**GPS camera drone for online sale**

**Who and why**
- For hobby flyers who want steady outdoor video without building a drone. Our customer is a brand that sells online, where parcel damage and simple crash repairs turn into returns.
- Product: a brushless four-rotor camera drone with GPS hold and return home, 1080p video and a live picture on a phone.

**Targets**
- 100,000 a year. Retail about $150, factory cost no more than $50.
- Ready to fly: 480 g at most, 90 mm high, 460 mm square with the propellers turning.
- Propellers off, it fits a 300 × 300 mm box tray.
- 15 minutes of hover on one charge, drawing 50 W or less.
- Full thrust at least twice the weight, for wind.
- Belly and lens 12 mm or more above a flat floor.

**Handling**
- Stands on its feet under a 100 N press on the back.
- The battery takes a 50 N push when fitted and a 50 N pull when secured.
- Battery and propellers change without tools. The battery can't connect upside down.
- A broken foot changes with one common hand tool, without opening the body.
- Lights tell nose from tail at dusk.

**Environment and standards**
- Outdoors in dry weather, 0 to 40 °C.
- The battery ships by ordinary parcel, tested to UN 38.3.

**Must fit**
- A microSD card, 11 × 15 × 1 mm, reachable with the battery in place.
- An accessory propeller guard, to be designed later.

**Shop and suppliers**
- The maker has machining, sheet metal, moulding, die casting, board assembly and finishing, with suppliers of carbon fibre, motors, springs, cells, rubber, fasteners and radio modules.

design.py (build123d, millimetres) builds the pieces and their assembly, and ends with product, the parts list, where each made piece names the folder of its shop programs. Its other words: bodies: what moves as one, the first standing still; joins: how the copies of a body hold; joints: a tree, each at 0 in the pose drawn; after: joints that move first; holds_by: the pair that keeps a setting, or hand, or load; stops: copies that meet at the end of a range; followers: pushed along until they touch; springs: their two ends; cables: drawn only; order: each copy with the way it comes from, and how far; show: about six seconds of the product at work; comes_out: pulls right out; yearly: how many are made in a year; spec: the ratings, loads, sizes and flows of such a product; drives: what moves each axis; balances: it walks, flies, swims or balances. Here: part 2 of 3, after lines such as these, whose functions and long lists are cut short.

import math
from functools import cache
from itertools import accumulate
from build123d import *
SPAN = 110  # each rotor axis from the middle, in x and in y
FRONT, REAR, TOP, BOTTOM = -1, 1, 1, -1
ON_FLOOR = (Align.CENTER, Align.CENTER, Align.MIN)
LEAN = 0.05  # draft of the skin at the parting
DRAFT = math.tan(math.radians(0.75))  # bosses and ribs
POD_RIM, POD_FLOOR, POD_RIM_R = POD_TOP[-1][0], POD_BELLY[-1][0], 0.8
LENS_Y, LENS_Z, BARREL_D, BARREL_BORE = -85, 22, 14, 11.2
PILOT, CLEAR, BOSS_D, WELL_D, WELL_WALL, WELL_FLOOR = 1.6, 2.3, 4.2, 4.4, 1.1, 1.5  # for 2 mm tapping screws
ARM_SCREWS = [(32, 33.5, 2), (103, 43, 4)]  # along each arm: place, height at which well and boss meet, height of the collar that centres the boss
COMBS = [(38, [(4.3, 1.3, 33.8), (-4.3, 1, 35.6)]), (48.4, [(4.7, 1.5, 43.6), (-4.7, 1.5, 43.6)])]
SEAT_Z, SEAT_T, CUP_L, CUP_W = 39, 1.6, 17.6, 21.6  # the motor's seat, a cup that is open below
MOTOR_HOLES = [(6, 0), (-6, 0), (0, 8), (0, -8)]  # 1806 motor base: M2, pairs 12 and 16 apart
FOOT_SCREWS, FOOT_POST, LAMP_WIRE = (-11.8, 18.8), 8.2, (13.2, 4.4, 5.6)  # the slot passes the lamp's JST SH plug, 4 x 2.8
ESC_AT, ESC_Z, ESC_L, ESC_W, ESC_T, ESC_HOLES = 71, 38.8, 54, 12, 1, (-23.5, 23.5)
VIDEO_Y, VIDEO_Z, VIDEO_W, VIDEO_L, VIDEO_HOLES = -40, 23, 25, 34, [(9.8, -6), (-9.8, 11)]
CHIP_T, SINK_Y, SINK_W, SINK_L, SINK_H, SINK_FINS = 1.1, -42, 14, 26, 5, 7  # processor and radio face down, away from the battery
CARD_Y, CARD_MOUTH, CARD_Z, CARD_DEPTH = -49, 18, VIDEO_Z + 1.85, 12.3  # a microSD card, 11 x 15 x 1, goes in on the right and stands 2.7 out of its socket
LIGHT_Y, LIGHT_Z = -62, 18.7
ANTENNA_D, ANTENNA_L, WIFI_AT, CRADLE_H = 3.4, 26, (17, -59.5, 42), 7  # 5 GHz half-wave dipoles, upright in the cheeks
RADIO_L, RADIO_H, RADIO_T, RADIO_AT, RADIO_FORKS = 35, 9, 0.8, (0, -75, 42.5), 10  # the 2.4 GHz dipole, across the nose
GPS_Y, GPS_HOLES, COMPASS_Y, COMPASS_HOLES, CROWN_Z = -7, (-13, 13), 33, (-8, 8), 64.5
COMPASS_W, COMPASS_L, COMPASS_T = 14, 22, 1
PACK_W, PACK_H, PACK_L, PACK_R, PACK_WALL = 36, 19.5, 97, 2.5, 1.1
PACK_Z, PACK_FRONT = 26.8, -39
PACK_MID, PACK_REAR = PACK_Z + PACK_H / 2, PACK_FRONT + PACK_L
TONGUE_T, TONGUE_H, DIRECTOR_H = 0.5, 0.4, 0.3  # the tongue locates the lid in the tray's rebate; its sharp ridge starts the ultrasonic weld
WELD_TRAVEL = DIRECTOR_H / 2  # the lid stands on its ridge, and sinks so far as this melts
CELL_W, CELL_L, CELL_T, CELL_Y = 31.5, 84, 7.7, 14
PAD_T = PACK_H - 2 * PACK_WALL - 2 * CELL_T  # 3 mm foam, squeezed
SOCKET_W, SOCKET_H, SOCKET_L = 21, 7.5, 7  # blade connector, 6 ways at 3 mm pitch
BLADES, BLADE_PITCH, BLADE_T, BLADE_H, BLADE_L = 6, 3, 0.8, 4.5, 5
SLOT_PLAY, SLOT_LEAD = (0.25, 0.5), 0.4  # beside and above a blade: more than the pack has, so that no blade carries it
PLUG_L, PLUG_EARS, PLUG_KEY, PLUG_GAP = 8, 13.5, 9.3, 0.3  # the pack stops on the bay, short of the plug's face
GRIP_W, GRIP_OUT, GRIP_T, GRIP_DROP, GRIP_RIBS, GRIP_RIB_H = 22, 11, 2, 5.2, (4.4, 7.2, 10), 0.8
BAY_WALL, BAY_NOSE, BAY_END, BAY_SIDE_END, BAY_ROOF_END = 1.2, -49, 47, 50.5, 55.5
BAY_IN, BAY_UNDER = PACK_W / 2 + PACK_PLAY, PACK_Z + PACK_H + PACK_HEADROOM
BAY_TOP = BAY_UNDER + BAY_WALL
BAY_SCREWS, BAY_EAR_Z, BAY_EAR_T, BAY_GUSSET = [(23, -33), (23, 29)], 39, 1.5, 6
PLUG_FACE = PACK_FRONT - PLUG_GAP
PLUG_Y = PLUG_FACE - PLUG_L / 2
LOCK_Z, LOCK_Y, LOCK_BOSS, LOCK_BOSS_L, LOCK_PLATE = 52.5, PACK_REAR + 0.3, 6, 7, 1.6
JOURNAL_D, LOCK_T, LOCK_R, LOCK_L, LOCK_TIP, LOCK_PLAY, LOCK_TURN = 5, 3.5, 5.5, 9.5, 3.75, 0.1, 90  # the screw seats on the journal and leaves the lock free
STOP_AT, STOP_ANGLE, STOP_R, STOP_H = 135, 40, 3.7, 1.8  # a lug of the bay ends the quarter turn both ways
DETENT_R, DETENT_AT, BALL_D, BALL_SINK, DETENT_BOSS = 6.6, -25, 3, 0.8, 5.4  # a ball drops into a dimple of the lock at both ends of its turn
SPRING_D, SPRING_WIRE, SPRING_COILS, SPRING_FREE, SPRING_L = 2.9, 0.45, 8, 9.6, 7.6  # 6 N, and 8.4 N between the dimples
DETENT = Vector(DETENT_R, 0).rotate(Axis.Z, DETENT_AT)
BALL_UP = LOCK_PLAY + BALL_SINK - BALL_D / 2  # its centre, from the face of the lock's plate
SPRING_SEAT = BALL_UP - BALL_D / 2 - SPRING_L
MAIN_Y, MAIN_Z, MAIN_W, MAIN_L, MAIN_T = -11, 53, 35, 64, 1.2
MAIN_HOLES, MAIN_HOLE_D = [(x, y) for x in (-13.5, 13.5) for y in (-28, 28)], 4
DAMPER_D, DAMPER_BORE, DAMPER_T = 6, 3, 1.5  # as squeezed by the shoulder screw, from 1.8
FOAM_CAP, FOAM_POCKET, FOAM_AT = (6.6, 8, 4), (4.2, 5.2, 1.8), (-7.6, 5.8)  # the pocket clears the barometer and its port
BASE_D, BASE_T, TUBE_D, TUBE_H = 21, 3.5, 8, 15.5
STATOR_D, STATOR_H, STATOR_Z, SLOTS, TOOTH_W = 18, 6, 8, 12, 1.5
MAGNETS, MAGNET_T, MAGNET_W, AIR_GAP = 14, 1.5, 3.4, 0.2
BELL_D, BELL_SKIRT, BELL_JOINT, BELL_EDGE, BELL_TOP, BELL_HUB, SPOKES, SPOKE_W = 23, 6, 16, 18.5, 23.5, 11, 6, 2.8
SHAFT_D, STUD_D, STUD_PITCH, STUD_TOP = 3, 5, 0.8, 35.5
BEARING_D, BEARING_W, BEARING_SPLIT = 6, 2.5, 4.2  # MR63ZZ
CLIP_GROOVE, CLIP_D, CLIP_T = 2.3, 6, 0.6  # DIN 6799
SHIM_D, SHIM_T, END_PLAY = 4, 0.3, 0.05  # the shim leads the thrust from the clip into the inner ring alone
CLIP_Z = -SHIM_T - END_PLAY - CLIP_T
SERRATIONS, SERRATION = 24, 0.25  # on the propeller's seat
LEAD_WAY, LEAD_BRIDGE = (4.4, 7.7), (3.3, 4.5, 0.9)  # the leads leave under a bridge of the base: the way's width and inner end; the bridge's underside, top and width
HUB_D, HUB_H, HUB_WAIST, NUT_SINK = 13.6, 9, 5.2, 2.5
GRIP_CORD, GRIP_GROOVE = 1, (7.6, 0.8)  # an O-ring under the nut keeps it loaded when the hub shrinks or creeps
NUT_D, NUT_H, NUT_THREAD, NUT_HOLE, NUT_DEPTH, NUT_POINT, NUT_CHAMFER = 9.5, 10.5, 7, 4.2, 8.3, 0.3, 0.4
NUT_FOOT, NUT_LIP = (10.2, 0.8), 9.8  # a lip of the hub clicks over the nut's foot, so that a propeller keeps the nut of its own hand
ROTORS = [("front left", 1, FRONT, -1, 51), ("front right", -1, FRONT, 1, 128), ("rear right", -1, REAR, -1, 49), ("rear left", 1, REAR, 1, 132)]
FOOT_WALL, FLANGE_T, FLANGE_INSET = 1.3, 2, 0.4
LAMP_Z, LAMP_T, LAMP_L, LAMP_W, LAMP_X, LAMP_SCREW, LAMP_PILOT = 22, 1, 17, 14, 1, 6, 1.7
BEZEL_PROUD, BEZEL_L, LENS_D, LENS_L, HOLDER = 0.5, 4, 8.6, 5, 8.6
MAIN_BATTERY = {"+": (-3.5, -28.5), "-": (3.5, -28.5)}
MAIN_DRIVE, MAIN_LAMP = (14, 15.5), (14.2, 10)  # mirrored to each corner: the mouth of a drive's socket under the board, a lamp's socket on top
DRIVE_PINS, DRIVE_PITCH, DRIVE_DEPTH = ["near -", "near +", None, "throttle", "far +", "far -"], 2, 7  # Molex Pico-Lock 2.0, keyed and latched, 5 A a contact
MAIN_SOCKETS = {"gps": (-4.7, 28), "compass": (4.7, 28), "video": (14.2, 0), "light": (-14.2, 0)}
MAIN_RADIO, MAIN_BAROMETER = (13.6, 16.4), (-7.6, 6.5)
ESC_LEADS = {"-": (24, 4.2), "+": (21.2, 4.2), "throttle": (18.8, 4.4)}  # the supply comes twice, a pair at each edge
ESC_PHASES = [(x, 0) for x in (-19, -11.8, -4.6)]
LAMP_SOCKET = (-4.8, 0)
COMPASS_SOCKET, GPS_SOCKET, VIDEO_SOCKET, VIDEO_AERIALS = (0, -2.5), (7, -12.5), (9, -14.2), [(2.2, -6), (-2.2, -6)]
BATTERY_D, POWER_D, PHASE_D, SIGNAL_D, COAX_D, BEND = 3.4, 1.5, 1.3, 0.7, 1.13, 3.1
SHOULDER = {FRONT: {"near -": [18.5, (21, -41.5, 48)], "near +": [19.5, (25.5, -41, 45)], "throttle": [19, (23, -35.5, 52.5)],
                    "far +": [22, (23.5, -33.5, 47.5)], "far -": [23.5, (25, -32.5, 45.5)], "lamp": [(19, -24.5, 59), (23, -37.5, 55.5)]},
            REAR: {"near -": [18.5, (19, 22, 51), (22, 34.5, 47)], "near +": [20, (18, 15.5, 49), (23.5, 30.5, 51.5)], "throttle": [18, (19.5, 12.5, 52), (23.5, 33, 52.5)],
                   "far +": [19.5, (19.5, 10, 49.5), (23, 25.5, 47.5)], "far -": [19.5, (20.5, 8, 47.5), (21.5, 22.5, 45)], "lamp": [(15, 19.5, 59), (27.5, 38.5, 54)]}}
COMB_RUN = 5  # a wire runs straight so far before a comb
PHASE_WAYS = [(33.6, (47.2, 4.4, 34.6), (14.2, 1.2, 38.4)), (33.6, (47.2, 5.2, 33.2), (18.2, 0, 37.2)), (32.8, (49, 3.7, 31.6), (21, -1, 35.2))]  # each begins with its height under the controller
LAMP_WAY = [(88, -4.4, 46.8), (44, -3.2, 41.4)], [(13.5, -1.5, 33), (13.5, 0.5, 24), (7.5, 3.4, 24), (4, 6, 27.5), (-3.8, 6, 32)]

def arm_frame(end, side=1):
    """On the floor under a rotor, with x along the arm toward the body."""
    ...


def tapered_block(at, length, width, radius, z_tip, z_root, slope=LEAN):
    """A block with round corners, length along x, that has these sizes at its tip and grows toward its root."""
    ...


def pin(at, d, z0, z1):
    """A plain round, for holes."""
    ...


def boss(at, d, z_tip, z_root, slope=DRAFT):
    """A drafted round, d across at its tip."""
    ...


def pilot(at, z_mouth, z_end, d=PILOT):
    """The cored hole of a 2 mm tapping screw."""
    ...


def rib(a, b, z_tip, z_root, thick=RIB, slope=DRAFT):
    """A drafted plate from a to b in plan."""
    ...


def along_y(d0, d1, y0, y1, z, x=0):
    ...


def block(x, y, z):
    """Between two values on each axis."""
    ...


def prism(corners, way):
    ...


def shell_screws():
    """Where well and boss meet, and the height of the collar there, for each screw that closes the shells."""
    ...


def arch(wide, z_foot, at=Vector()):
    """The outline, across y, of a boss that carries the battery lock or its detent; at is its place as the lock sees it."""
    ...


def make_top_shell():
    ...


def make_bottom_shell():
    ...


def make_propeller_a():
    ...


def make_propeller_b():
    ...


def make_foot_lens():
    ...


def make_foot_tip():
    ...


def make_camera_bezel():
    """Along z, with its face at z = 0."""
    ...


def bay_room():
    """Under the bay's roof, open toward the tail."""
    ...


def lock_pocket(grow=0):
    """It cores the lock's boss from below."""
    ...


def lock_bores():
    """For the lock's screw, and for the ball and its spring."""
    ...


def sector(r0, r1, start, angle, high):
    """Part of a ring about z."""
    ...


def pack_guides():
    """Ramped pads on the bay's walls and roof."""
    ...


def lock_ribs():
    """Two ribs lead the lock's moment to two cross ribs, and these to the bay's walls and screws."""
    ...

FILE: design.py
def make_battery_bay():
    """An upturned channel over the battery, which also carries the flight board, the plug and the lock."""
    ears = [(side * x, y) for x, y in BAY_SCREWS for side in (1, -1)]
    posts, plug_posts = [(x, MAIN_Y + y) for x, y in MAIN_HOLES], [(x, PLUG_Y) for x in (-PLUG_EARS, PLUG_EARS)]
    with BuildPart() as bay:
        add(tapered_block(Pos(0, (BAY_NOSE + BAY_SIDE_END) / 2), 2 * (BAY_IN + BAY_WALL), BAY_SIDE_END - BAY_NOSE, 2, BAY_TOP, BAY_EAR_Z, DRAFT))
        add(rib((0, BAY_END - 1), (0, BAY_ROOF_END), BAY_TOP, BAY_UNDER, PACK_W))
        add([tapered_block(Pos(x - math.copysign(1.4, x), y), 7.4, 5.6, 2.2, BAY_EAR_Z + BAY_EAR_T, BAY_EAR_Z, DRAFT) for x, y in ears])
        add(bay_room(), mode=Mode.SUBTRACT)
        add([boss(p, BOSS_D + 0.6, MAIN_Z - DAMPER_T, BAY_TOP - 0.5) for p in posts] + [boss(p, BOSS_D, BAY_EAR_Z, BAY_UNDER + 0.5) for p in plug_posts])
        add([rib((x, BAY_NOSE + BAY_WALL / 2), (x, PACK_FRONT), BAY_EAR_Z + 0.3, BAY_UNDER + 0.5, 1) for x, _ in plug_posts])  # they brace the plug and stop the pack
        add([*pack_guides(), *lock_ribs()])
        for wide, at, long in ((LOCK_BOSS, Vector(), LOCK_BOSS_L), (DETENT_BOSS, DETENT, 1.6 - SPRING_SEAT), (2 * LOCK_R, Vector(), LOCK_PLATE + 0.4)):
            with BuildPart():
                with BuildSketch(Plane.XZ.offset(-LOCK_Y)):
                    add(arch(wide, BAY_UNDER, at))
                extrude(amount=long + 1)
                split(bisect_by=Plane((0, LOCK_Y - long, BAY_UNDER), z_dir=(0, 1, -LEAN)))
        add(along_y(JOURNAL_D, JOURNAL_D - 0.06, LOCK_Y, LOCK_Y + LOCK_T + 2 * LOCK_PLAY, LOCK_Z))
        add(sector(STOP_R + 0.2, LOCK_R - 0.1, STOP_AT - STOP_ANGLE / 2, STOP_ANGLE, STOP_H + 0.5).moved(LOCK * Pos(0, 0, -0.5)))
        holes = [pilot(p, MAIN_Z - DAMPER_T, BAY_UNDER) for p in posts] + [pilot(p, BAY_EAR_Z, BAY_UNDER - 0.5) for p in plug_posts]
        add([*holes, *(pin(p, CLEAR, BAY_EAR_Z, BAY_TOP) for p in ears), *lock_bores(), lock_pocket()], mode=Mode.SUBTRACT)
    return bay.part


def socket_notch():
    return rib((0, -PACK_L / 2 - 1), (0, PACK_WALL + 1 - PACK_L / 2), SOCKET_H / 2 + 0.05, -1, SOCKET_W + 0.1)


def over_grip(long):
    """Between the tray's rim and its grip, from inside the rear wall outward."""
    y, half, flare = PACK_L / 2 - PACK_WALL / 2, GRIP_W / 2 + 0.3, 0.1 * GRIP_DROP
    return prism([(-half - flare, y, 0), (half + flare, y, 0), (half, y, GRIP_DROP), (-half, y, GRIP_DROP)], (0, long, 0))


def case_ring(inset, z):
    with BuildSketch(Plane.XY.offset(z), mode=Mode.PRIVATE) as outline:
        RectangleRounded(PACK_W - 2 * inset, PACK_L - 2 * inset, PACK_R + 0.5 - inset)
    return outline.sketch.face().outer_wire()


def case_half(side):
    """Half of the battery's case, from the seam at z = 0."""
    front, rear = -PACK_L / 2, PACK_L / 2
    with BuildPart() as half:
        for wall, mode in ((0, Mode.ADD), (PACK_WALL, Mode.SUBTRACT)):
            with BuildPart(mode=mode) as tub:
                with BuildSketch():
                    RectangleRounded(PACK_W - 2 * wall, PACK_L - 2 * wall, PACK_R + 0.5 - wall)
                extrude(amount=PACK_H / 2 - wall, dir=(0, 0, 1), taper=0.75)
                fillet(tub.edges().group_by(Axis.Z)[-1], PACK_R - wall)
        add([rib((x - 2.5, front + SOCKET_L + 2.2), (x + 2.5, front + SOCKET_L + 2.2), 0.5, PACK_H / 2 - 0.5) for x in (-12, 12)])  # between board and cells
        if side == BOTTOM:
            add(over_grip(2) & prism([(-PACK_W, y, z) for y, z in ((0, -1), (rear + 0.1, -1), (rear + 0.3, GRIP_DROP + 1), (0, GRIP_DROP + 1))], (2 * PACK_W, 0, 0)))
            add(tapered_block(Pos(0, rear + GRIP_OUT / 2 - 0.3), GRIP_W, GRIP_OUT + 0.4, 0.5, GRIP_DROP + GRIP_T, GRIP_DROP))  # the pack is drawn out by this
            add([rib((1 - GRIP_W / 2, rear + y), (GRIP_W / 2 - 1, rear + y), GRIP_DROP + GRIP_T / 2 + way * (GRIP_T / 2 + GRIP_RIB_H), GRIP_DROP + GRIP_T / 2, 1, LEAN) for y in GRIP_RIBS for way in (1, -1)])
        play, tongue = (0, TONGUE_H) if side == TOP else (0.1, TONGUE_H + DIRECTOR_H - WELD_TRAVEL)
        with BuildSketch():
            for inset, mode in ((PACK_WALL - TONGUE_T - play, Mode.ADD), (PACK_WALL + 2 * play, Mode.SUBTRACT)):
                RectangleRounded(PACK_W - 2 * inset, PACK_L - 2 * inset, PACK_R + 0.5 - inset, mode=mode)
        extrude(amount=tongue, dir=(0, 0, -side), mode=Mode.ADD if side == TOP else Mode.SUBTRACT)
        if side == TOP:
            outer, inner = (Solid.make_loft([case_ring(PACK_WALL - TONGUE_T / 2 + way * spread, -tongue - rise) for spread, rise in ((TONGUE_T / 2, 0), (0.02, DIRECTOR_H))], True) for way in (-1, 1))
            add(outer - inner)
        add(socket_notch(), mode=Mode.SUBTRACT)
        if side == BOTTOM:
            mirror(about=Plane.XY, mode=Mode.REPLACE)
    return half.part


def make_battery_tray():
    return case_half(BOTTOM)


def make_battery_lid():
    return case_half(TOP)


def lock_hollows():
    """In the lock's back: the way of the bay's lug, and the ball's two dimples."""
    deep = BALL_SINK + BALL_D / 2 * (math.sqrt(2) - 1)
    dimples = [Solid.make_cone(deep + 0.5, 0.4, deep + 0.1, Plane(DETENT.rotate(Axis.Z, -turn) - (0, 0, 0.5))) for turn in (0, LOCK_TURN)]
    return [sector(STOP_R, LOCK_R + 1, STOP_AT - STOP_ANGLE / 2 - LOCK_TURN, STOP_ANGLE + LOCK_TURN, STOP_H), *dimples]


def make_battery_lock():
    """A turn button, along z, with its tongue toward -y."""
    rounds = [(Vector(), LOCK_R), (Vector(0, -LOCK_L), LOCK_TIP), (DETENT, 2.6)]
    with BuildPart() as lock:
        with BuildSketch():
            for (a, r), (b, q) in zip(rounds, rounds[1:] + rounds[:1]):
                across = (b - a).normalized().rotate(Axis.Z, -math.degrees(math.acos((r - q) / (b - a).length)))
                add(Face(Wire.make_polygon([a, a + across * r, b + across * q, b, DETENT / 3])))
                with Locations(a):
                    Circle(r)
        extrude(amount=LOCK_T)
        add(rib((0, -LOCK_R), (0, -LOCK_L - 2.5), LOCK_T + 3, LOCK_T - 0.5, 1.6, LEAN))
        add([pin((0, 0), JOURNAL_D + 0.2, 0, LOCK_T), *lock_hollows()], mode=Mode.SUBTRACT)
    return lock.part


def make_detent_spring():
    return ring(SPRING_D, SPRING_D - 2 * SPRING_WIRE, 0, SPRING_L)


# ================================================================ cold-formed
def make_cap_nut():
    """Knurled above a smooth foot; M5, right- or left-handed so that running tends to tighten it."""
    r, foot, high = NUT_D / 2, NUT_FOOT[0] / 2, NUT_FOOT[1]
    with BuildPart() as nut:
        with BuildSketch(Plane.XZ):
            Polygon((STUD_D / 2, 0), (foot - 0.3, 0), (foot, 0.3), (foot, high), (r, high), (r, NUT_H - NUT_CHAMFER), (r - NUT_CHAMFER, NUT_H), (0, NUT_H),
                    (0, NUT_DEPTH + NUT_POINT), (NUT_HOLE / 2, NUT_DEPTH), (NUT_HOLE / 2, NUT_THREAD), (STUD_D / 2, NUT_THREAD), align=None)
        revolve(axis=Axis.Z)
    return nut.part


# ================================================================ circuit boards, bare
def board(length, width, thick, radius, holes, d):
    with BuildPart() as plate:
        with BuildSketch():
            RectangleRounded(length, width, radius)
            with Locations(*holes):
                Circle(d / 2, mode=Mode.SUBTRACT)
        extrude(amount=thick)
    return plate.part


def make_flight_board():
    return board(MAIN_W, MAIN_L, MAIN_T, 3, MAIN_HOLES, MAIN_HOLE_D)


def make_speed_controller():
    return board(ESC_L, ESC_W, ESC_T, 2, [(x, 0) for x in ESC_HOLES], 2.2)


def make_lamp_board():
    return board(LAMP_L, LAMP_W, LAMP_T, 5, [(LAMP_SCREW - LAMP_X, 0)], 2.2)


def make_compass_board():
    return board(COMPASS_W, COMPASS_L, COMPASS_T, 2, [(0, y) for y in COMPASS_HOLES], 2.2)


# ================================================================ the motor, bought as a unit; origin on its seat
def turned(*profile):
    with BuildPart(mode=Mode.PRIVATE) as part:
        with BuildSketch(Plane.XZ):
            Polygon(*profile, align=None)
        revolve(axis=Axis.Z)
    return part.part


def ring(outer, inner, z0, z1):
    return turned((inner / 2, z0), (outer / 2, z0), (outer / 2, z1), (inner / 2, z1))


def make_motor_base():
    seat, neck = BEARING_D / 2, BEARING_D / 2 - 0.6
    with BuildPart() as base:
        add(turned((seat, 0), (BASE_D / 2, 0), (BASE_D / 2, BASE_T), (TUBE_D / 2 + 0.6, BASE_T), (TUBE_D / 2 + 0.6, STATOR_Z), (TUBE_D / 2, STATOR_Z), (TUBE_D / 2, TUBE_H),
                   (seat, TUBE_H), (seat, TUBE_H - BEARING_W), (neck, TUBE_H - BEARING_W), (neck, BEARING_W), (seat, BEARING_W)))
        add([pin(p, 2, 0, BASE_T) for p in MOTOR_HOLES], mode=Mode.SUBTRACT)
        with PolarLocations(BASE_D / 2, 4, 45):  # air passes here
            Cylinder(3, BASE_T, align=ON_FLOOR, mode=Mode.SUBTRACT)
        (wide, inner), (under, top, bridge) = LEAD_WAY, LEAD_BRIDGE
        add(block((inner, BASE_D), (-wide / 2, wide / 2), (0, BASE_T)), mode=Mode.SUBTRACT)
        add(sector(BASE_D / 2 - bridge - 0.1, BASE_D / 2 - 0.1, -20, 40, top - under).moved(Pos(0, 0, under)))
    return base.part


def make_motor_stator():
    with BuildPart() as stator:
        with BuildSketch(Plane.XY.offset(STATOR_Z)):
            Circle(STATOR_D / 2)
            Circle(STATOR_D / 2 - 0.6, mode=Mode.SUBTRACT)
            with PolarLocations(STATOR_D / 2, SLOTS, 180 / SLOTS):
                Rectangle(2, 1.1, mode=Mode.SUBTRACT)
            with PolarLocations(6.6, SLOTS):
                Rectangle(4, TOOTH_W)
            Circle(TUBE_D / 2 + 1)
            Circle(TUBE_D / 2, mode=Mode.SUBTRACT)
        extrude(amount=STATOR_H)
    return stator.part


def make_motor_winding():
    """Twelve coils, and the ring of leads that joins them."""
    with BuildPart(mode=Mode.PRIVATE) as coil:
        with BuildSketch(Plane.YZ.offset(5.5)):
            with Locations((0, STATOR_Z + STATOR_H / 2)):
                RectangleRounded(TOOTH_W + 1.3, STATOR_H + 2.4, 1.1)
                Rectangle(TOOTH_W, STATOR_H, mode=Mode.SUBTRACT)
        extrude(amount=2.7)
    with BuildPart() as winding:
        add(ring(15.4, 12.4, STATOR_Z - 1.8, STATOR_Z - 0.8))
        with PolarLocations(0, SLOTS):
            add(coil.part)
    return winding.part


def make_motor_rotor():
    """The steel ring with its magnets."""
    inner = STATOR_D / 2 + AIR_GAP
    with BuildPart() as rotor:
        add(ring(BELL_D, 2 * (inner + MAGNET_T), BELL_SKIRT, BELL_EDGE))
        with Locations((0, 0, STATOR_Z + STATOR_H / 2)), PolarLocations(inner + MAGNET_T / 2 + 0.05, MAGNETS):
            Box(MAGNET_T + 0.1, MAGNET_W, STATOR_H + 1)
    return rotor.part


def make_motor_bell():
    r, hub = BELL_D / 2, BELL_HUB / 2
    with BuildPart() as bell:
        add(turned((STUD_D / 2, BELL_JOINT + 0.5), (hub - 1.5, BELL_JOINT + 0.5), (hub - 1.5, BELL_TOP - 1.5), (hub - 0.4, BELL_TOP - 1.5), (r - 1.4, BELL_EDGE - 1), (r - 1.4, BELL_JOINT),
                   (r - 0.8, BELL_JOINT), (r - 0.8, BELL_EDGE), (hub, BELL_TOP), (STUD_D / 2, BELL_TOP)))
        with BuildSketch(Plane.XY.offset(BELL_JOINT)):
            Circle(r - 1.4)
            Circle(hub + 0.1, mode=Mode.SUBTRACT)
            with PolarLocations(r / 2, SPOKES):
                Rectangle(r, SPOKE_W, mode=Mode.SUBTRACT)
        extrude(amount=BELL_TOP, mode=Mode.SUBTRACT)
        groove = prism([(STUD_D / 2 + 0.5, y, BELL_TOP + z) for y, z in ((0, -SERRATION), (SERRATION + 0.1, 0.1), (-SERRATION - 0.1, 0.1))], (hub - STUD_D / 2, 0, 0))
        add([groove.rotate(Axis.Z, 360 * (k + 0.5) / SERRATIONS) for k in range(SERRATIONS)], mode=Mode.SUBTRACT)
    return bell.part


def make_motor_shaft():
    r, stud, end = SHAFT_D / 2, STUD_D / 2, CLIP_Z - 1
    return turned((0, end), (r, end), (r, CLIP_Z), (CLIP_GROOVE / 2, CLIP_Z), (CLIP_GROOVE / 2, -SHIM_T), (r, -SHIM_T), (r, TUBE_H), (BEARING_SPLIT / 2, TUBE_H),
                  (BEARING_SPLIT / 2, TUBE_H + 0.3), (stud + 1.2, TUBE_H + 0.3), (stud + 1.2, BELL_JOINT + 0.5), (stud, BELL_JOINT + 0.5), (stud, STUD_TOP - 0.5), (stud - 0.5, STUD_TOP), (0, STUD_TOP))


def make_motor_shim():
    return ring(SHIM_D, SHAFT_D, -SHIM_T, 0)


def make_motor_clip():
    with BuildPart() as clip:
        add([ring(CLIP_D, CLIP_GROOVE, CLIP_Z, CLIP_Z + CLIP_T)])
        with Locations((CLIP_D / 2, 0)):
            Box(CLIP_D, CLIP_GROOVE - 0.4, 2, mode=Mode.SUBTRACT)
    return clip.part


# ================================================================ other bought parts
def make_screw(length, point=1.6, flange=0, shoulder=0):
    """2 mm pan head, cross recess; the length includes the shoulder, which fills a damper."""
    head, high = 3.8, 1.66
    neck = [(1, -shoulder), (DAMPER_BORE / 2, -shoulder), (DAMPER_BORE / 2, 0)] if shoulder else [(1, 0)]
    brim = [(flange / 2, 0), (flange / 2, 0.5), (head / 2, 0.5)] if flange else [(head / 2, 0)]
    with BuildPart() as screw:
        add(turned((0, -length), (max(1 - point, 0.2), -length), (1, point - length), *neck, *brim, (head / 2, 0.55 * high), (0.32 * head, high), (0, high)))
        with Locations((0, 0, high)):
            Box(2, 0.45, 1.6, mode=Mode.SUBTRACT)
            Box(0.45, 2, 1.6, mode=Mode.SUBTRACT)
    return screw.part


def blocks(*boxes):
    """A bought unit from blocks (x, y, z of the underside's middle; length, width, height)."""
    with BuildPart(mode=Mode.PRIVATE) as unit:
        for x, y, z, *size in boxes:
            with Locations((x, y, z)):
                Box(*size, align=ON_FLOOR)
    return unit.part


def make_pouch_cell():
    with BuildPart() as cell:
        Box(CELL_W, CELL_L, CELL_T, align=ON_FLOOR)
        fillet(cell.edges(), 1.5)
    return cell.part


def make_nut_ring():
    with BuildPart() as o_ring:
        Torus((STUD_D + GRIP_CORD) / 2, GRIP_CORD / 2)
    return o_ring.part


def make_detent_ball():
    with BuildPart() as ball:
        Sphere(BALL_D / 2)
    return ball.part


def make_cell_pad():
    return blocks((0, 0, 0, CELL_W - 4, CELL_L - 8, PAD_T))


def make_barometer_foam():
    """Only its rim is adhesive."""
    with BuildPart() as cap:
        Box(*FOAM_CAP, align=ON_FLOOR)
        Box(*FOAM_POCKET, align=ON_FLOOR, mode=Mode.SUBTRACT)
    return cap.part


def blade_row(*rows):
    """The blades, and a key beside them that shuts out an upturned pack; rows: y, and what is added beside and above there."""
    outline = lambda x, y, u, v: Wire.make_polygon([(x + i * (BLADE_T / 2 + u), y, k * (BLADE_H / 2 + v)) for i, k in ((-1, -1), (1, -1), (1, 1), (-1, 1))])
    return [Solid.make_loft([outline(x, *row) for row in rows], True) for x in (*(BLADE_PITCH * (k - (BLADES - 1) / 2) for k in range(BLADES)), PLUG_KEY)]


def make_battery_socket():
    """Its mouth is at y = 0; a flange lies behind the case's wall."""
    with BuildPart() as socket:
        add(blocks((0, SOCKET_L / 2, -SOCKET_H / 2, SOCKET_W, SOCKET_L, SOCKET_H), (0, PACK_WALL + 0.8, -SOCKET_H / 2 - 1, SOCKET_W + 2, 1.2, SOCKET_H + 2)))
        add(blade_row((0, *(v + SLOT_LEAD for v in SLOT_PLAY)), (2 * SLOT_LEAD, *SLOT_PLAY), (BLADE_L + 0.5, *SLOT_PLAY)), mode=Mode.SUBTRACT)
    return socket.part


def make_battery_plug():
    """Its face is at y = 0."""
    long, ear = PLUG_L, PLUG_Y - PLUG_FACE
    with BuildPart() as plug:
        add(blocks((0, -long / 2, -SOCKET_H / 2, SOCKET_W, long, SOCKET_H), (0, ear, BAY_EAR_Z - PACK_MID - 1.5, 2 * PLUG_EARS + 5, 5, 1.5)))
        add(blade_row((0, 0, 0), (BLADE_L - 1, 0, 0), (BLADE_L, -0.25, -0.6)))
        add([pin((x, ear), CLEAR, -SOCKET_H, SOCKET_H) for x in (-PLUG_EARS, PLUG_EARS)], mode=Mode.SUBTRACT)
    return plug.part


def make_protection_board():
    return blocks((0, 0.8, -7, 30, 1.6, 14))


def make_gps_module():
    """Board, ceramic patch above, shield can and socket below."""
    with BuildPart() as gps:
        add(blocks((0, 0, 0, 22, 32, 1), (0, 0, 1, 18, 18, 4), (0, 0, -2, 16, 13, 2), (*GPS_SOCKET, -2.9, 6, 4.3, 2.9)))
        add([pin((0, y), 2.2, -1, 2) for y in GPS_HOLES], mode=Mode.SUBTRACT)
    return gps.part


def make_video_board():
    """Above: the card's socket on its tab, a coil, and the sockets of flat cable, supply and antennas. Below: processor and shielded radio."""
    card, sink, deep = CARD_Y - VIDEO_Y, SINK_Y - VIDEO_Y, CARD_DEPTH + 1
    with BuildPart() as video:
        add(blocks((0, 0, 0, VIDEO_W, VIDEO_L, 1), (deep / 2 - CARD_MOUTH, card, 0, deep, 12.5, 2.8), (0, sink - 7, -CHIP_T, 9, 9, CHIP_T), (0, sink + 6, -CHIP_T, 13, 11, CHIP_T),
                   (3, -1.5, 1, 4, 4, 1.8), (1, -15, 1, 10, 3.4, 1.2), (*VIDEO_SOCKET, 1, 2.9, 5, 2.9), *((*p, 1, 2.6, 2.6, 1.2) for p in VIDEO_AERIALS)))
        add([pin(p, 2.2, -1, 2) for p in VIDEO_HOLES] + [blocks((CARD_DEPTH / 2 - CARD_MOUTH, card, CARD_Z - VIDEO_Z - 0.6, CARD_DEPTH, 11.3, 1.2))], mode=Mode.SUBTRACT)
    return video.part


def make_heat_sink():
    """Its fins point up from its taped face at z = 0."""
    fin = 0.8
    return blocks((0, 0, 0, SINK_W, SINK_L, 1), *(((SINK_W - fin) * (k / (SINK_FINS - 1) - 0.5), 0, 0, fin, SINK_L, SINK_H) for k in range(SINK_FINS)))


def make_camera():
    """Along z, with the lens's face at z = 0: head, M7 barrel, square holder and sensor."""
    with BuildPart() as camera:
        add(turned((0, -0.2), (1.2, -0.3), (2, -0.8), (LENS_D / 2 - 1, 0), (LENS_D / 2, 0), (LENS_D / 2, -LENS_L), (3.5, -LENS_L), (3.5, -8), (4.2, -8), (4.2, -14), (0, -14)))
        add(blocks((0, 0, -17.5, HOLDER, HOLDER, 3.5)))
    return camera.part


def make_radio_antenna():
    return blocks((0, 0, -RADIO_H / 2, RADIO_L, RADIO_T, RADIO_H))


def make_wifi_antenna():
    r = ANTENNA_D / 2
    return turned((0, -ANTENNA_L / 2), (r, -ANTENNA_L / 2), (r, ANTENNA_L / 2 - 3), (0.8, ANTENNA_L / 2 - 2), (0.8, ANTENNA_L / 2), (0, ANTENNA_L / 2))


def make_chin_light():
    with BuildPart() as led:
        add([pin((0, 0), 3.8, 0, 1), pin((0, 0), 3, 1, 3.66), blocks((0, 0, -4, 3, 0.5, 4))])
        with Locations((0, 0, 3.66)):
            Sphere(1.5)
    return led.part


def make_board_damper():
    r, waist = DAMPER_D / 2, MAIN_HOLE_D / 2
    return turned((DAMPER_BORE / 2, -DAMPER_T), (r, -DAMPER_T), (r, 0), (waist, 0), (waist, MAIN_T), (r, MAIN_T), (r, MAIN_T + DAMPER_T), (DAMPER_BORE / 2, MAIN_T + DAMPER_T))


# ================================================================ where things stand
UPSIDE_DOWN, FORWARD, BACKWARD = Rot(180, 0, 0), Rot(90, 0, 0), Rot(-90, 0, 0)  # where a piece's z then points
ARMS = [arm_frame(end, side) for _, side, end, *_ in ROTORS]
SEATS = [arm * Pos(0, 0, SEAT_Z) for arm in ARMS]
BELLS = [Pos(side * SPAN, end * SPAN, SEAT_Z) * Rot(0, 0, angle) for _, side, end, _, angle in ROTORS]
CONTROLLERS = [arm * Pos(ESC_AT, 0, ESC_Z) for arm in ARMS]
LAMPS = [arm * Pos(LAMP_X, 0, LAMP_Z + LAMP_T) * UPSIDE_DOWN for arm in ARMS]
MAIN = Pos(0, MAIN_Y, MAIN_Z)
COMPASS = Pos(0, COMPASS_Y, CROWN_Z) * Rot(0, 180, 0)
PACK = Pos(0, PACK_FRONT + PACK_L / 2, PACK_MID)
LOCK = Pos(0, LOCK_Y, LOCK_Z) * BACKWARD * Rot(0, 0, 180)
SPACER_L = MAIN_T + 2 * DAMPER_T
CLOCKWISE, ANTICLOCKWISE = ([k for k, rotor in enumerate(ROTORS) if rotor[3] == sense] for sense in (-1, 1))

if __name__ == "__main__":
    screw_5, screw_8 = make_screw(5), make_screw(8)
    motor_screw, lock_screw, board_screw = make_screw(5, 0.24, 5), make_screw(8, flange=8), make_screw(SPACER_L + 4.4, 0.3, 5.5, SPACER_L)
    base, stator, winding, rotor, bell, shaft, shim, clip = (make() for make in (make_motor_base, make_motor_stator, make_motor_winding, make_motor_rotor, make_motor_bell, make_motor_shaft, make_motor_shim, make_motor_clip))
    outer_ring, inner_ring = ring(BEARING_D, BEARING_SPLIT, 0, BEARING_W), ring(BEARING_SPLIT, SHAFT_D, 0, BEARING_W)
    prop_a, prop_b, nut, nut_ring, foot, tip = make_propeller_a(), make_propeller_b(), make_cap_nut(), make_nut_ring(), make_foot_lens(), make_foot_tip()
    controller, lamp, damper, cell, antenna = make_speed_controller(), make_lamp_board(), make_board_damper(), make_pouch_cell(), make_wifi_antenna()
    on_bell, on_hub = Pos(0, 0, BELL_TOP), Pos(0, 0, BELL_TOP + HUB_H - NUT_SINK)
    assembly = Compound(children=[
        Location() * make_bottom_shell(),  # Bottom shell-1
        Location() * make_top_shell(),  # Top shell-1
        *[Pos(p) * Pos(0, 0, -WELL_FLOOR) * UPSIDE_DOWN * screw_8 for p, _ in shell_screws()],  # Shell screw
        *[seat * base for seat in SEATS],  # Motor base
        *[seat * stator for seat in SEATS],  # Motor stator
        *[seat * winding for seat in SEATS],  # Motor winding
        *[seat * Pos(0, 0, z) * outer_ring for seat in SEATS for z in (0, TUBE_H - BEARING_W)],  # Motor bearing outer ring
        *[seat * Pos(0, 0, z) * inner_ring for seat in SEATS for z in (0, TUBE_H - BEARING_W)],  # Motor bearing inner ring
        *[place * rotor for place in BELLS],  # Motor rotor
        *[place * bell for place in BELLS],  # Motor bell
        *[place * shaft for place in BELLS],  # Motor shaft
        *[place * shim for place in BELLS],  # Motor shim
        *[place * clip for place in BELLS],  # Motor clip
        *[seat * Pos(x, y, -SEAT_T) * UPSIDE_DOWN * motor_screw for seat in SEATS for x, y in MOTOR_HOLES],  # Motor screw
        *[BELLS[k] * on_bell * prop_a for k in CLOCKWISE],  # Propeller A
        *[BELLS[k] * on_bell * prop_b for k in ANTICLOCKWISE],  # Propeller B
        *[place * on_hub * Pos(0, 0, -GRIP_GROOVE[1] / 2) * nut_ring for place in BELLS],  # Nut ring
        *[BELLS[k] * on_hub * nut for k in CLOCKWISE],  # Cap nut left-hand
        *[BELLS[k] * on_hub * nut for k in ANTICLOCKWISE],  # Cap nut right-hand
        *[arm * foot for arm in ARMS],  # Foot lens
        *[arm * tip for arm in ARMS],  # Foot tip
        *[place * lamp for place in LAMPS],  # Lamp board
        *[arm * Pos(LAMP_SCREW, 0, LAMP_Z + LAMP_T) * screw_5 for arm in ARMS],  # Lamp screw
        *[arm * Pos(x, 0, POD_FLOOR - FLANGE_T) * UPSIDE_DOWN * screw_8 for arm in ARMS for x in FOOT_SCREWS],  # Foot screw
        *[place * controller for place in CONTROLLERS],  # Speed controller
        *[place * Pos(x, 0, ESC_T) * screw_5 for place in CONTROLLERS for x in ESC_HOLES],  # Controller screw
        Pos(0, LENS_Y - BEZEL_PROUD, LENS_Z) * FORWARD * make_camera_bezel(),  # Camera bezel-1
        Pos(0, LENS_Y - BEZEL_PROUD + 1, LENS_Z) * FORWARD * make_camera(),  # Camera-1
        Pos(0, VIDEO_Y, VIDEO_Z) * make_video_board(),  # Video board-1
        *[Pos(x, VIDEO_Y + y, VIDEO_Z + 1) * screw_5 for x, y in VIDEO_HOLES],  # Video screw
        Pos(0, SINK_Y, VIDEO_Z - CHIP_T) * UPSIDE_DOWN * make_heat_sink(),  # Video heat sink-1
        *[Pos(side * WIFI_AT[0], *WIFI_AT[1:]) * antenna for side in (1, -1)],  # WiFi antenna
        Pos(RADIO_AT) * make_radio_antenna(),  # Radio antenna-1
        Pos(0, LIGHT_Y, LIGHT_Z + 1) * UPSIDE_DOWN * make_chin_light(),  # Chin light-1
        Location() * make_battery_bay(),  # Battery bay-1
        *[Pos(side * x, y, BAY_EAR_Z + BAY_EAR_T) * screw_8 for x, y in BAY_SCREWS for side in (1, -1)],  # Bay screw
        Pos(0, PLUG_FACE, PACK_MID) * make_battery_plug(),  # Battery plug-1
        *[Pos(x, PLUG_Y, BAY_EAR_Z - 1.5) * UPSIDE_DOWN * screw_8 for x in (-PLUG_EARS, PLUG_EARS)],  # Plug screw
        MAIN * make_flight_board(),  # Flight board-1
        MAIN * Pos(*FOAM_AT, MAIN_T) * make_barometer_foam(),  # Barometer foam-1
        *[MAIN * Pos(p) * damper for p in MAIN_HOLES],  # Board damper
        *[MAIN * Pos(*p, MAIN_T + DAMPER_T) * board_screw for p in MAIN_HOLES],  # Board screw
        Pos(0, GPS_Y, CROWN_Z - 1) * make_gps_module(),  # GPS module-1
        *[Pos(0, GPS_Y + y, CROWN_Z - 1) * UPSIDE_DOWN * screw_5 for y in GPS_HOLES],  # GPS screw
        COMPASS * make_compass_board(),  # Compass board-1
        *[COMPASS * Pos(0, y, COMPASS_T) * screw_5 for y in COMPASS_HOLES],  # Compass screw
        LOCK * Pos(DETENT) * Pos(0, 0, SPRING_SEAT) * make_detent_spring(),  # Detent spring-1
        LOCK * Pos(DETENT) * Pos(0, 0, BALL_UP) * make_detent_ball(),  # Detent ball-1
        LOCK * Pos(0, 0, LOCK_PLAY) * make_battery_lock(),  # Battery lock-1
        LOCK * Pos(0, 0, LOCK_T + 2 * LOCK_PLAY) * lock_screw,  # Lock screw-1
        PACK * make_battery_tray(),  # Battery tray-1
        PACK * Pos(0, 0, WELD_TRAVEL) * make_battery_lid(),  # Battery lid-1
        *[Pos(0, CELL_Y, PACK_Z + PACK_WALL + k * CELL_T) * cell for k in range(2)],  # Battery cell
        Pos(0, CELL_Y, PACK_Z + PACK_WALL + 2 * CELL_T) * make_cell_pad(),  # Cell pad-1
        Pos(0, PACK_FRONT, PACK_MID) * make_battery_socket(),  # Battery socket-1
        Pos(0, PACK_FRONT + SOCKET_L, PACK_MID) * make_protection_board(),  # Protection board-1
    ])


# ================================================================ the product
def copies(name, count):
    return [f"{name}-{k + 1}" for k in range(count)]


def put(names, way, travel):
    return {"put": names, "from": list(way), "travel": travel}


def propeller_on(k):
    """The propeller, the ring and the nut of rotor k."""
    kind, hand, among = ("A", "left", CLOCKWISE) if k in CLOCKWISE else ("B", "right", ANTICLOCKWISE)
    return [f"Propeller {kind}-{among.index(k) + 1}", f"Nut ring-{k + 1}", f"Cap nut {hand}-hand-{among.index(k) + 1}"]


def detent_point(z):
    return [round(v, 2) for v in (LOCK * Pos(DETENT) * Pos(0, 0, z)).position]


def motor_parts(k, moving):
    names, race = (("rotor", "bell", "shaft", "shim", "clip"), "inner") if moving else (("base", "stator", "winding"), "outer")
    return [f"Motor {name}-{k + 1}" for name in names] + [f"Motor bearing {race} ring-{2 * k + j}" for j in (1, 2)]


def tapping(length):
    return {"bought": f"TAPPING 2x{length}", "finish": "stainless steel"}


def made(folder, material, finish, **more):
    return {"folder": folder, "material": material, "finish": finish, **more}


def thread(male, d, pitch, start, end):
    return {"male": male, "d": d, "pitch": pitch, "from": list(start), "to": list(end)}


def stainless(name, grams, pitch, start, end):
    """A 2 mm screw; none is magnetic, for the compass's sake."""
    return {"bought": name, "material": "stainless steel 304", "finish": "stainless steel", "grams": grams, "threads": [thread(True, 2, pitch, (0, 0, -start), (0, 0, -end))]}


def motor(material, finish, grams, **more):
    return {"bought": "1806 brushless outrunner motor, 1800 KV, 7.4 V, 9 A at most, sensorless, serrated seat and M5 shaft in both hands", "material": material, "finish": finish, "grams": grams, **more}


UP, DOWN, AHEAD, BEHIND = (0, 0, 1), (0, 0, -1), (0, -1, 0), (0, 1, 0)
RED, BLACK = "#dc1e19 plastic", "black plastic"
NUT_TAP = [thread(False, STUD_D, STUD_PITCH, (0, 0, 0), (0, 0, NUT_THREAD))]
PACK_COPIES = ["Battery tray-1", "Battery lid-1", *copies("Battery cell", 2), "Cell pad-1", "Battery socket-1", "Protection board-1"]
FULL_RPM = 9600  # with this propeller on a full pack, at 8.3 A; 5200 and 2.7 A in hover
ANTENNAS = [*copies("WiFi antenna", 2), "Radio antenna-1"]

# ================================================================ the harness
def lead(d, colour, *corners, body="frame"):
    """A wire along the corners, each rounded to BEND diameters."""
    corners = [Vector(c) for c in corners]
    ways = [(b - a).normalized() for a, b in zip(corners, corners[1:])]
    points = [(corners[0], ways[0])]
    for corner, a, b in zip(corners[1:], ways, ways[1:]):
        r, half = BEND * d, math.radians(a.get_angle(b)) / 2
        middle = (corner + (b - a).normalized() * r * (1 / math.cos(half) - 1), (a + b).normalized())
        points += [(corner - a * r * math.tan(half), a), middle, (corner + b * r * math.tan(half), b)] if half > 0.2 else [middle]
    points.append((corners[-1], ways[-1]))
    return {"d": d, "finish": f"{colour} rubber", "through": [[body, [round(v, 2) for v in p], [round(v, 3) for v in way]] for p, way in points]}


def cores(colours, pitches, *corners):
    """Thin wires from plug to plug, pin 1 first, and one above the other on the way; pitches: the step from pin to pin in the first plug and in the last."""
    steps = [Vector(pitches[2 * k >= len(corners)]) + (0, 0, SIGNAL_D * (0 < k < len(corners) - 1)) for k in range(len(corners))]
    return [lead(SIGNAL_D, colour, *(Vector(c) + step * (k - (len(colours) - 1) / 2) for c, step in zip(corners, steps))) for k, colour in enumerate(colours)]


def on_main(spot, rise=0, x=1, y=1):
    """A place on the flight board's top face, or rise above it; x and y mirror it."""
    return Vector(x * spot[0], MAIN_Y + y * spot[1], MAIN_Z + MAIN_T + rise)


def arm_leads(arm, side, end):
    """Supply and throttle from a plug to one speed controller, its phases to the motor, and the pair from plug to plug for the foot's lamp."""
    at = lambda *p: (arm * Pos(p)).position
    shoulder = lambda corners: [Vector(side * x, y, z) for x, y, z in corners]
    (outer, *_), (inner, *_) = ARM_SCREWS
    (phase_u, _, phase_floor), (lamp_u, _, lamp_floor) = COMBS[0][1]
    slot_u, _, floor = COMBS[1][1][0]
    stack = {"-": floor + POWER_D / 2, "+": floor + 1.5 * POWER_D, "throttle": floor + 2 * POWER_D + SIGNAL_D / 2}
    leads = []
    for k, name in enumerate(DRIVE_PINS):
        if name:
            pole, (reach, *corners) = name.split()[-1], SHOULDER[end][name]
            edge, order = (1, -side) if pole == "throttle" else (side * end * (1 if "far" in name else -1), -end)
            contact = on_main(MAIN_DRIVE, -MAIN_T - 1, side, end) + (-side * DRIVE_DEPTH, order * DRIVE_PITCH * (k - (len(DRIVE_PINS) - 1) / 2))
            s, u, z = ESC_AT + ESC_LEADS[pole][0], edge * ESC_LEADS[pole][1], stack[pole]
            leads.append(lead(*{"-": (POWER_D, "black"), "+": (POWER_D, "red"), "throttle": (SIGNAL_D, "white")}[pole], contact, (side * reach, contact.Y, contact.Z), *shoulder(corners),
                              at(inner + COMB_RUN, edge * slot_u, z), at(s, edge * slot_u, z), at(s, u, ESC_Z + ESC_T / 2)))
    for k, ((x, _), (low, before, after)) in enumerate(zip(ESC_PHASES, PHASE_WAYS)):
        comb, lane = [(outer + way * COMB_RUN, phase_u, phase_floor + (2.5 - k) * PHASE_D) for way in (1, -1)], (1 - k) * (PHASE_D + 0.1)
        base = [(LEAD_WAY[1] + 1.1, lane, SEAT_Z + BASE_T / 2), (LEAD_WAY[1] + 0.2, lane, SEAT_Z + STATOR_Z - 1.8)]
        leads.append(lead(PHASE_D, "black", *(at(*p) for p in ((ESC_AT + x, 0, ESC_Z + ESC_T / 2), (ESC_AT + x, 0, low), before, *comb, after, *base))))
    for k, colour in ((-1, "red"), (1, "black")):
        pole, gap, (before, after) = on_main(MAIN_LAMP, 0, side, end) + (0, -0.5 * k * end), k * SIGNAL_D / 2, LAMP_WAY
        combs = [(inner + way * COMB_RUN, gap - slot_u, stack["throttle"]) for way in (1, -1)], [(outer + way * COMB_RUN, lamp_u, lamp_floor + SIGNAL_D + gap) for way in (1, -1)]
        into_lamp = [(LAMP_X + LAMP_SOCKET[0], -k / 2, z) for z in (after[-1][2] + gap, LAMP_Z + LAMP_T)]
        along = [*combs[0], *((s, u + gap, z) for s, u, z in before), *combs[1], *((s - gap * 0.6, u + gap, z + gap) for s, u, z in after), *into_lamp]
        leads.append(lead(SIGNAL_D, colour, pole, pole + (0, 0, 6.5 + gap), *(p + (0, 0, gap) for p in shoulder(SHOULDER[end]["lamp"])), *(at(*p) for p in along)))
    return leads


def body_leads():
    plug, gps, compass, video, light = Vector(0, PLUG_FACE - PLUG_L, PACK_MID), *(on_main(MAIN_SOCKETS[name]) for name in ("gps", "compass", "video", "light"))
    leads = [lead(BATTERY_D, colour, plug + (x, 0), (x, -60, PACK_MID), (x, -60, 64), on_main((x, y), 1.2)) for colour, (x, y) in zip(("red", "black"), MAIN_BATTERY.values())]
    socket, four = Vector(GPS_SOCKET[0], GPS_Y + GPS_SOCKET[1] - 2, 61.8), ("red", "black", "yellow", "white")
    leads += cores(four, [(-1, 0), (-1, 0)], socket, (socket.X, -26, socket.Z), (-11, -26, socket.Z), (-11, 7, socket.Z), gps + (0, 0, 8.5), gps)
    socket = (COMPASS * Pos(*COMPASS_SOCKET, COMPASS_T)).position
    leads += cores(four, [(1, 0), (-1, 0)], socket, (0, socket.Y, 56), (-7, 36, 56), (-6, 45, 56), (7, 45, 56), (8, 28, 56), (compass.X, 22.5, 61), compass + (0, 0, 6.8), compass)  # with slack to lift the top shell
    socket = Vector(VIDEO_SOCKET) + (0, VIDEO_Y, VIDEO_Z + 1)
    leads += cores(four[:3], [(0, 1), (0, -1)], video, video + (0, 0, 7.5), (socket.X, socket.Y, 60), socket)
    for k, colour in ((1, "red"), (-1, "black")):
        pole, y = light + (0, 0.5 * k), LIGHT_Y - 0.7 * k
        leads.append(lead(SIGNAL_D, colour, pole, pole + (0, 0, 5.3), (-11.6, -18, 59.5 + 0.4 * k), (-11.6, -46, 59.5 + 0.4 * k), (-8, y, 52), (-8, y, LIGHT_Z + 4), (1.2 * k, y + 0.1, LIGHT_Z + 4)))
    leads += [lead(0.3, "#c8781e", (x, LENS_Y + 18, LENS_Z + 2.6), (x, LENS_Y + 19.5, LENS_Z + 2.6), (x, LIGHT_Y, VIDEO_Z + 5), (x, VIDEO_Y - 18.5, VIDEO_Z + 1.6), (x, VIDEO_Y - 16.5, VIDEO_Z + 1.6))
              for x in range(-3, 4, 2)]
    (x, y, z), low = WIFI_AT, WIFI_AT[2] - ANTENNA_L / 2 - 3.6
    leads += [lead(COAX_D, "grey", (math.copysign(x, u), y, z - ANTENNA_L / 2), (math.copysign(x, u), y, low), (math.copysign(7, u), y, low), (u, VIDEO_Y + v - 6, low + 3), (u, VIDEO_Y + v, VIDEO_Z + 2.4)) for u, v in VIDEO_AERIALS]
    x, y, z = RADIO_AT
    leads.append(lead(COAX_D, "grey", (x, y + RADIO_T / 2, z), (x, y + 6, z), (7, -64, 52), (7, -48, 57.6), (10.5, -30, 59.5), (10.5, -4, 59.5), on_main(MAIN_RADIO, 1.2)))
    for k, x, colour in ((0, -7, "black"), (0, 7, "white"), (1, 7, "white"), (1, -7, "red")):
        z = PACK_Z + PACK_WALL + (k + 0.5) * CELL_T
        leads.append(lead(2, colour, (x, CELL_Y - CELL_L / 2, z), (x, PACK_FRONT + SOCKET_L + 1.6, z), body="battery"))
    return leads


# Rails: 7.4 V from the two cells through their 45 A protection board and the 45 A blade connector, on two 14 AWG silicone leads to the flight board's planes (40 A): 6.2 A in hover, 28 A at full throttle,
#   33.7 A from a full pack and 36.6 A with all four drives at their limit; 3.3 V, 0.4 A, from the flight board's converter, for processor, sensors, radio and its amplifier, GPS and compass;
#   each speed controller makes its own 3.3 V, 15 mA.
# Motors: 2.7 A each in hover and 8.3 A at full speed, from the speed controller in its arm on three 22 AWG phases. The controller measures its current in a shunt and holds it to 9 A, also while it accelerates;
#   it takes two 22 AWG pairs (10 A) and the throttle wire from one latched plug on the flight board. It reads the rotor's angle from the idle phase: there is no encoder and no brake.
# Sensors: gyro and barometer on the flight board; GPS on a four-core lead to its serial port; compass on a four-core lead to its I2C bus;
#   camera on a flat cable to the video board, which takes 7.4 V, 0.3 A behind a 0.75 A resettable fuse, and the record line, on three cores; three antennas on coaxial leads.
# Lamps: 7.4 V, 22 mA each, behind a 0.35 A resettable fuse, on pairs from two low-side switches of the flight board; the chin light goes with the front ones, and the rear ones blink.
# JST SH leads go pin to like pin: 1 red, plus; 2 black, ground or a lamp's switched return; 3 yellow, SCL, the GPS's input or the record line; 4 white, SDA or the GPS's output.
# Stop: the handset locks the motors over the radio; drawing the battery cuts everything. On low charge the flight board lands the drone.
CABLES = body_leads() + [wire for arm, (_, side, end, *_) in zip(ARMS, ROTORS) for wire in arm_leads(arm, side, end)]

product = {
    "name": "Brushless GPS camera quadcopter drone (MJX Bugs 2 W)",
    "yearly": 100000,
    "pieces": {
        "Bottom shell": made("bottom_shell", "ABS", RED),
        "Top shell": made("top_shell", "ABS", RED),
        "Propeller A": made("propeller_a", "PA6", "#f0443e plastic"),
        "Propeller B": made("propeller_b", "PA6", "#f0443e plastic"),
        "Cap nut left-hand": made("cap_nut_left", "aluminium 6061-T4", "aluminium", threads=NUT_TAP),  # tapped left-handed; a listed thread has no hand
        "Cap nut right-hand": made("cap_nut_right", "aluminium 6061-T4", "aluminium", threads=NUT_TAP),
        "Foot lens": made("foot_lens", "PC", "#5fd82e clear plastic"),  # clear, and green only by its lamps
        "Foot tip": made("foot_tip", "TPE", "black rubber"),
        "Camera bezel": made("camera_bezel", "ABS", "dark grey plastic"),
        "Battery bay": made("battery_bay", "ABS", BLACK),
        "Battery tray": made("battery_tray", "ABS", BLACK),
        "Battery lid": made("battery_lid", "ABS", BLACK),
        "Battery lock": made("battery_lock", "acetal (POM)", BLACK),
        "Detent spring": made("detent_spring", "stainless steel 304", "stainless steel"),
        "Flight board": made("flight_board", "FR4", "black"),
        "Speed controller": made("speed_controller", "FR4", "green"),
        "Lamp board": made("lamp_board", "FR4", "white"),
        "Compass board": made("compass_board", "FR4", "blue"),
        "Motor base": motor("aluminium", "aluminium", 3.4, threads=[thread(False, 2, 0.4, (x, y, 0), (x, y, BASE_T)) for x, y in MOTOR_HOLES]),
        "Motor stator": motor("steel", "dark grey paint", 4.6),
        "Motor winding": motor("copper", "copper", 2.6),
        "Motor bearing outer ring": motor("steel", "steel", 0.18),
        "Motor bearing inner ring": motor("steel", "steel", 0.1),
        "Motor rotor": motor("steel", "#8c8c8c paint", 6.5),
        "Motor bell": motor("aluminium", "aluminium", 1.7),
        "Motor shaft": motor("steel", "steel", 3, threads=[thread(True, STUD_D, STUD_PITCH, (0, 0, STUD_TOP), (0, 0, BELL_TOP + 4))]),  # left-handed on the clockwise rotors
        "Motor shim": motor("brass", "brass", 0.01),
        "Motor clip": motor("steel", "blackened steel", 0.1),
        "Motor screw": stainless("washer head screw M2 x 5, flange 5, with nylon locking patch", 0.27, 0.4, 0, 5),
        "Board screw": stainless("shoulder tapping screw 2 x 4.4, shoulder 3 x 4.2, flange 5.5", 0.5, -0.9, SPACER_L, SPACER_L + 4.4),
        "Shell screw": tapping(8), "Foot screw": tapping(8), "Bay screw": tapping(8), "Plug screw": tapping(8),
        "Lamp screw": tapping(5), "Controller screw": tapping(5), "Video screw": tapping(5), "GPS screw": tapping(5), "Compass screw": tapping(5),
        "Lock screw": stainless("washer head tapping screw 2 x 8, flange 8", 0.45, -0.9, 0, 8),
        "Detent ball": {"bought": "BALL 3"},
        "Nut ring": {"bought": "ORING 5x1"},
        "Board damper": {"bought": "silicone grommet, bore 3, for a 4 hole, 4.8 high", "material": "silicone", "finish": "blue rubber", "grams": 0.08},
        "Camera": {"bought": "1080p camera module with M7 lens and flat cable, 3.3 V 0.4 W", "material": "plastic", "finish": "#2a2226 plastic", "grams": 2},
        "Video board": {"bought": "5 GHz WiFi video module with microSD socket, 7.4 V 2 W", "material": "FR4", "finish": BLACK, "grams": 7},
        "Video heat sink": {"bought": "finned aluminium heat sink 14 x 26 x 5 with thermal tape", "material": "aluminium", "finish": "black paint", "grams": 2.5},
        "WiFi antenna": {"bought": "5 GHz sleeve antenna on 1.13 coaxial lead", "material": "brass", "finish": BLACK, "grams": 0.8},
        "Radio antenna": {"bought": "2.4 GHz meandered printed dipole 35 x 9 on 1.13 coaxial lead", "material": "FR4", "finish": BLACK, "grams": 0.8},
        "GPS module": {"bought": "GPS receiver module with 18 mm ceramic patch and shield, 3.3 V 0.15 W", "material": "ceramic", "finish": "#c9b08a plastic", "grams": 9},
        "Chin light": {"bought": "LED 3", "finish": "clear"},
        "Battery cell": {"bought": "lithium polymer pouch cell 3.7 V 1.8 Ah 25C, 84 x 31.5 x 7.7", "material": "lithium polymer", "finish": "aluminium", "grams": 46},
        "Cell pad": {"bought": "self-adhesive foam pad 76 x 28 x 3", "material": "foam", "finish": "dark grey foam", "grams": 0.4},
        "Barometer foam": {"bought": "open-cell foam cap 6.6 x 8 x 4 with a pocket, adhesive on its rim only", "material": "foam", "finish": "black foam", "grams": 0.01},
        "Protection board": {"bought": "2S protection and balancing board 45 A with thermistor, opens at 60 A", "material": "FR4", "finish": "green plastic", "grams": 2.5},
        "Battery socket": {"bought": "blade connector socket, 6 ways at 3 pitch, three to a pole, 45 A", "material": "PA6", "finish": BLACK, "grams": 2.2},
        "Battery plug": {"bought": "blade connector plug with ears, 6 ways at 3 pitch, three to a pole, 45 A", "material": "PA6", "finish": BLACK, "grams": 3.2},
    },
    "bodies": {
        "frame": ["Bottom shell-1"],
        **{f"{name} rotor": motor_parts(k, True) + propeller_on(k) for k, (name, *_) in enumerate(ROTORS)},
        "battery": PACK_COPIES,
        "lock": ["Battery lock-1"],
        "detent": ["Detent ball-1"],
    },
    "joins": [
        *([f"Foot tip-{k}", f"Foot lens-{k}", "snap"] for k in range(1, 5)),
        *([propeller_on(k)[2], propeller_on(k)[0], "snap"] for k in range(4)),  # each nut is captive in its propeller
        ["Camera bezel-1", "Bottom shell-1", "glue"], ["Camera-1", "Camera bezel-1", "glue"], ["Chin light-1", "Bottom shell-1", "glue"], ["Barometer foam-1", "Flight board-1", "glue"],
        *([name, "Bottom shell-1", "glue"] for name in ANTENNAS),  # hot melt, in their cradles and forks
        ["Video heat sink-1", "Video board-1", "glue"],  # by its thermal tape
        ["Battery lid-1", "Battery tray-1", "weld"], ["Battery socket-1", "Protection board-1", "solder"],  # the weld is ultrasonic
        ["Battery cell-1", "Battery tray-1", "glue"], ["Battery cell-2", "Battery cell-1", "glue"], ["Cell pad-1", "Battery cell-2", "glue"],  # adhesive tape
    ],
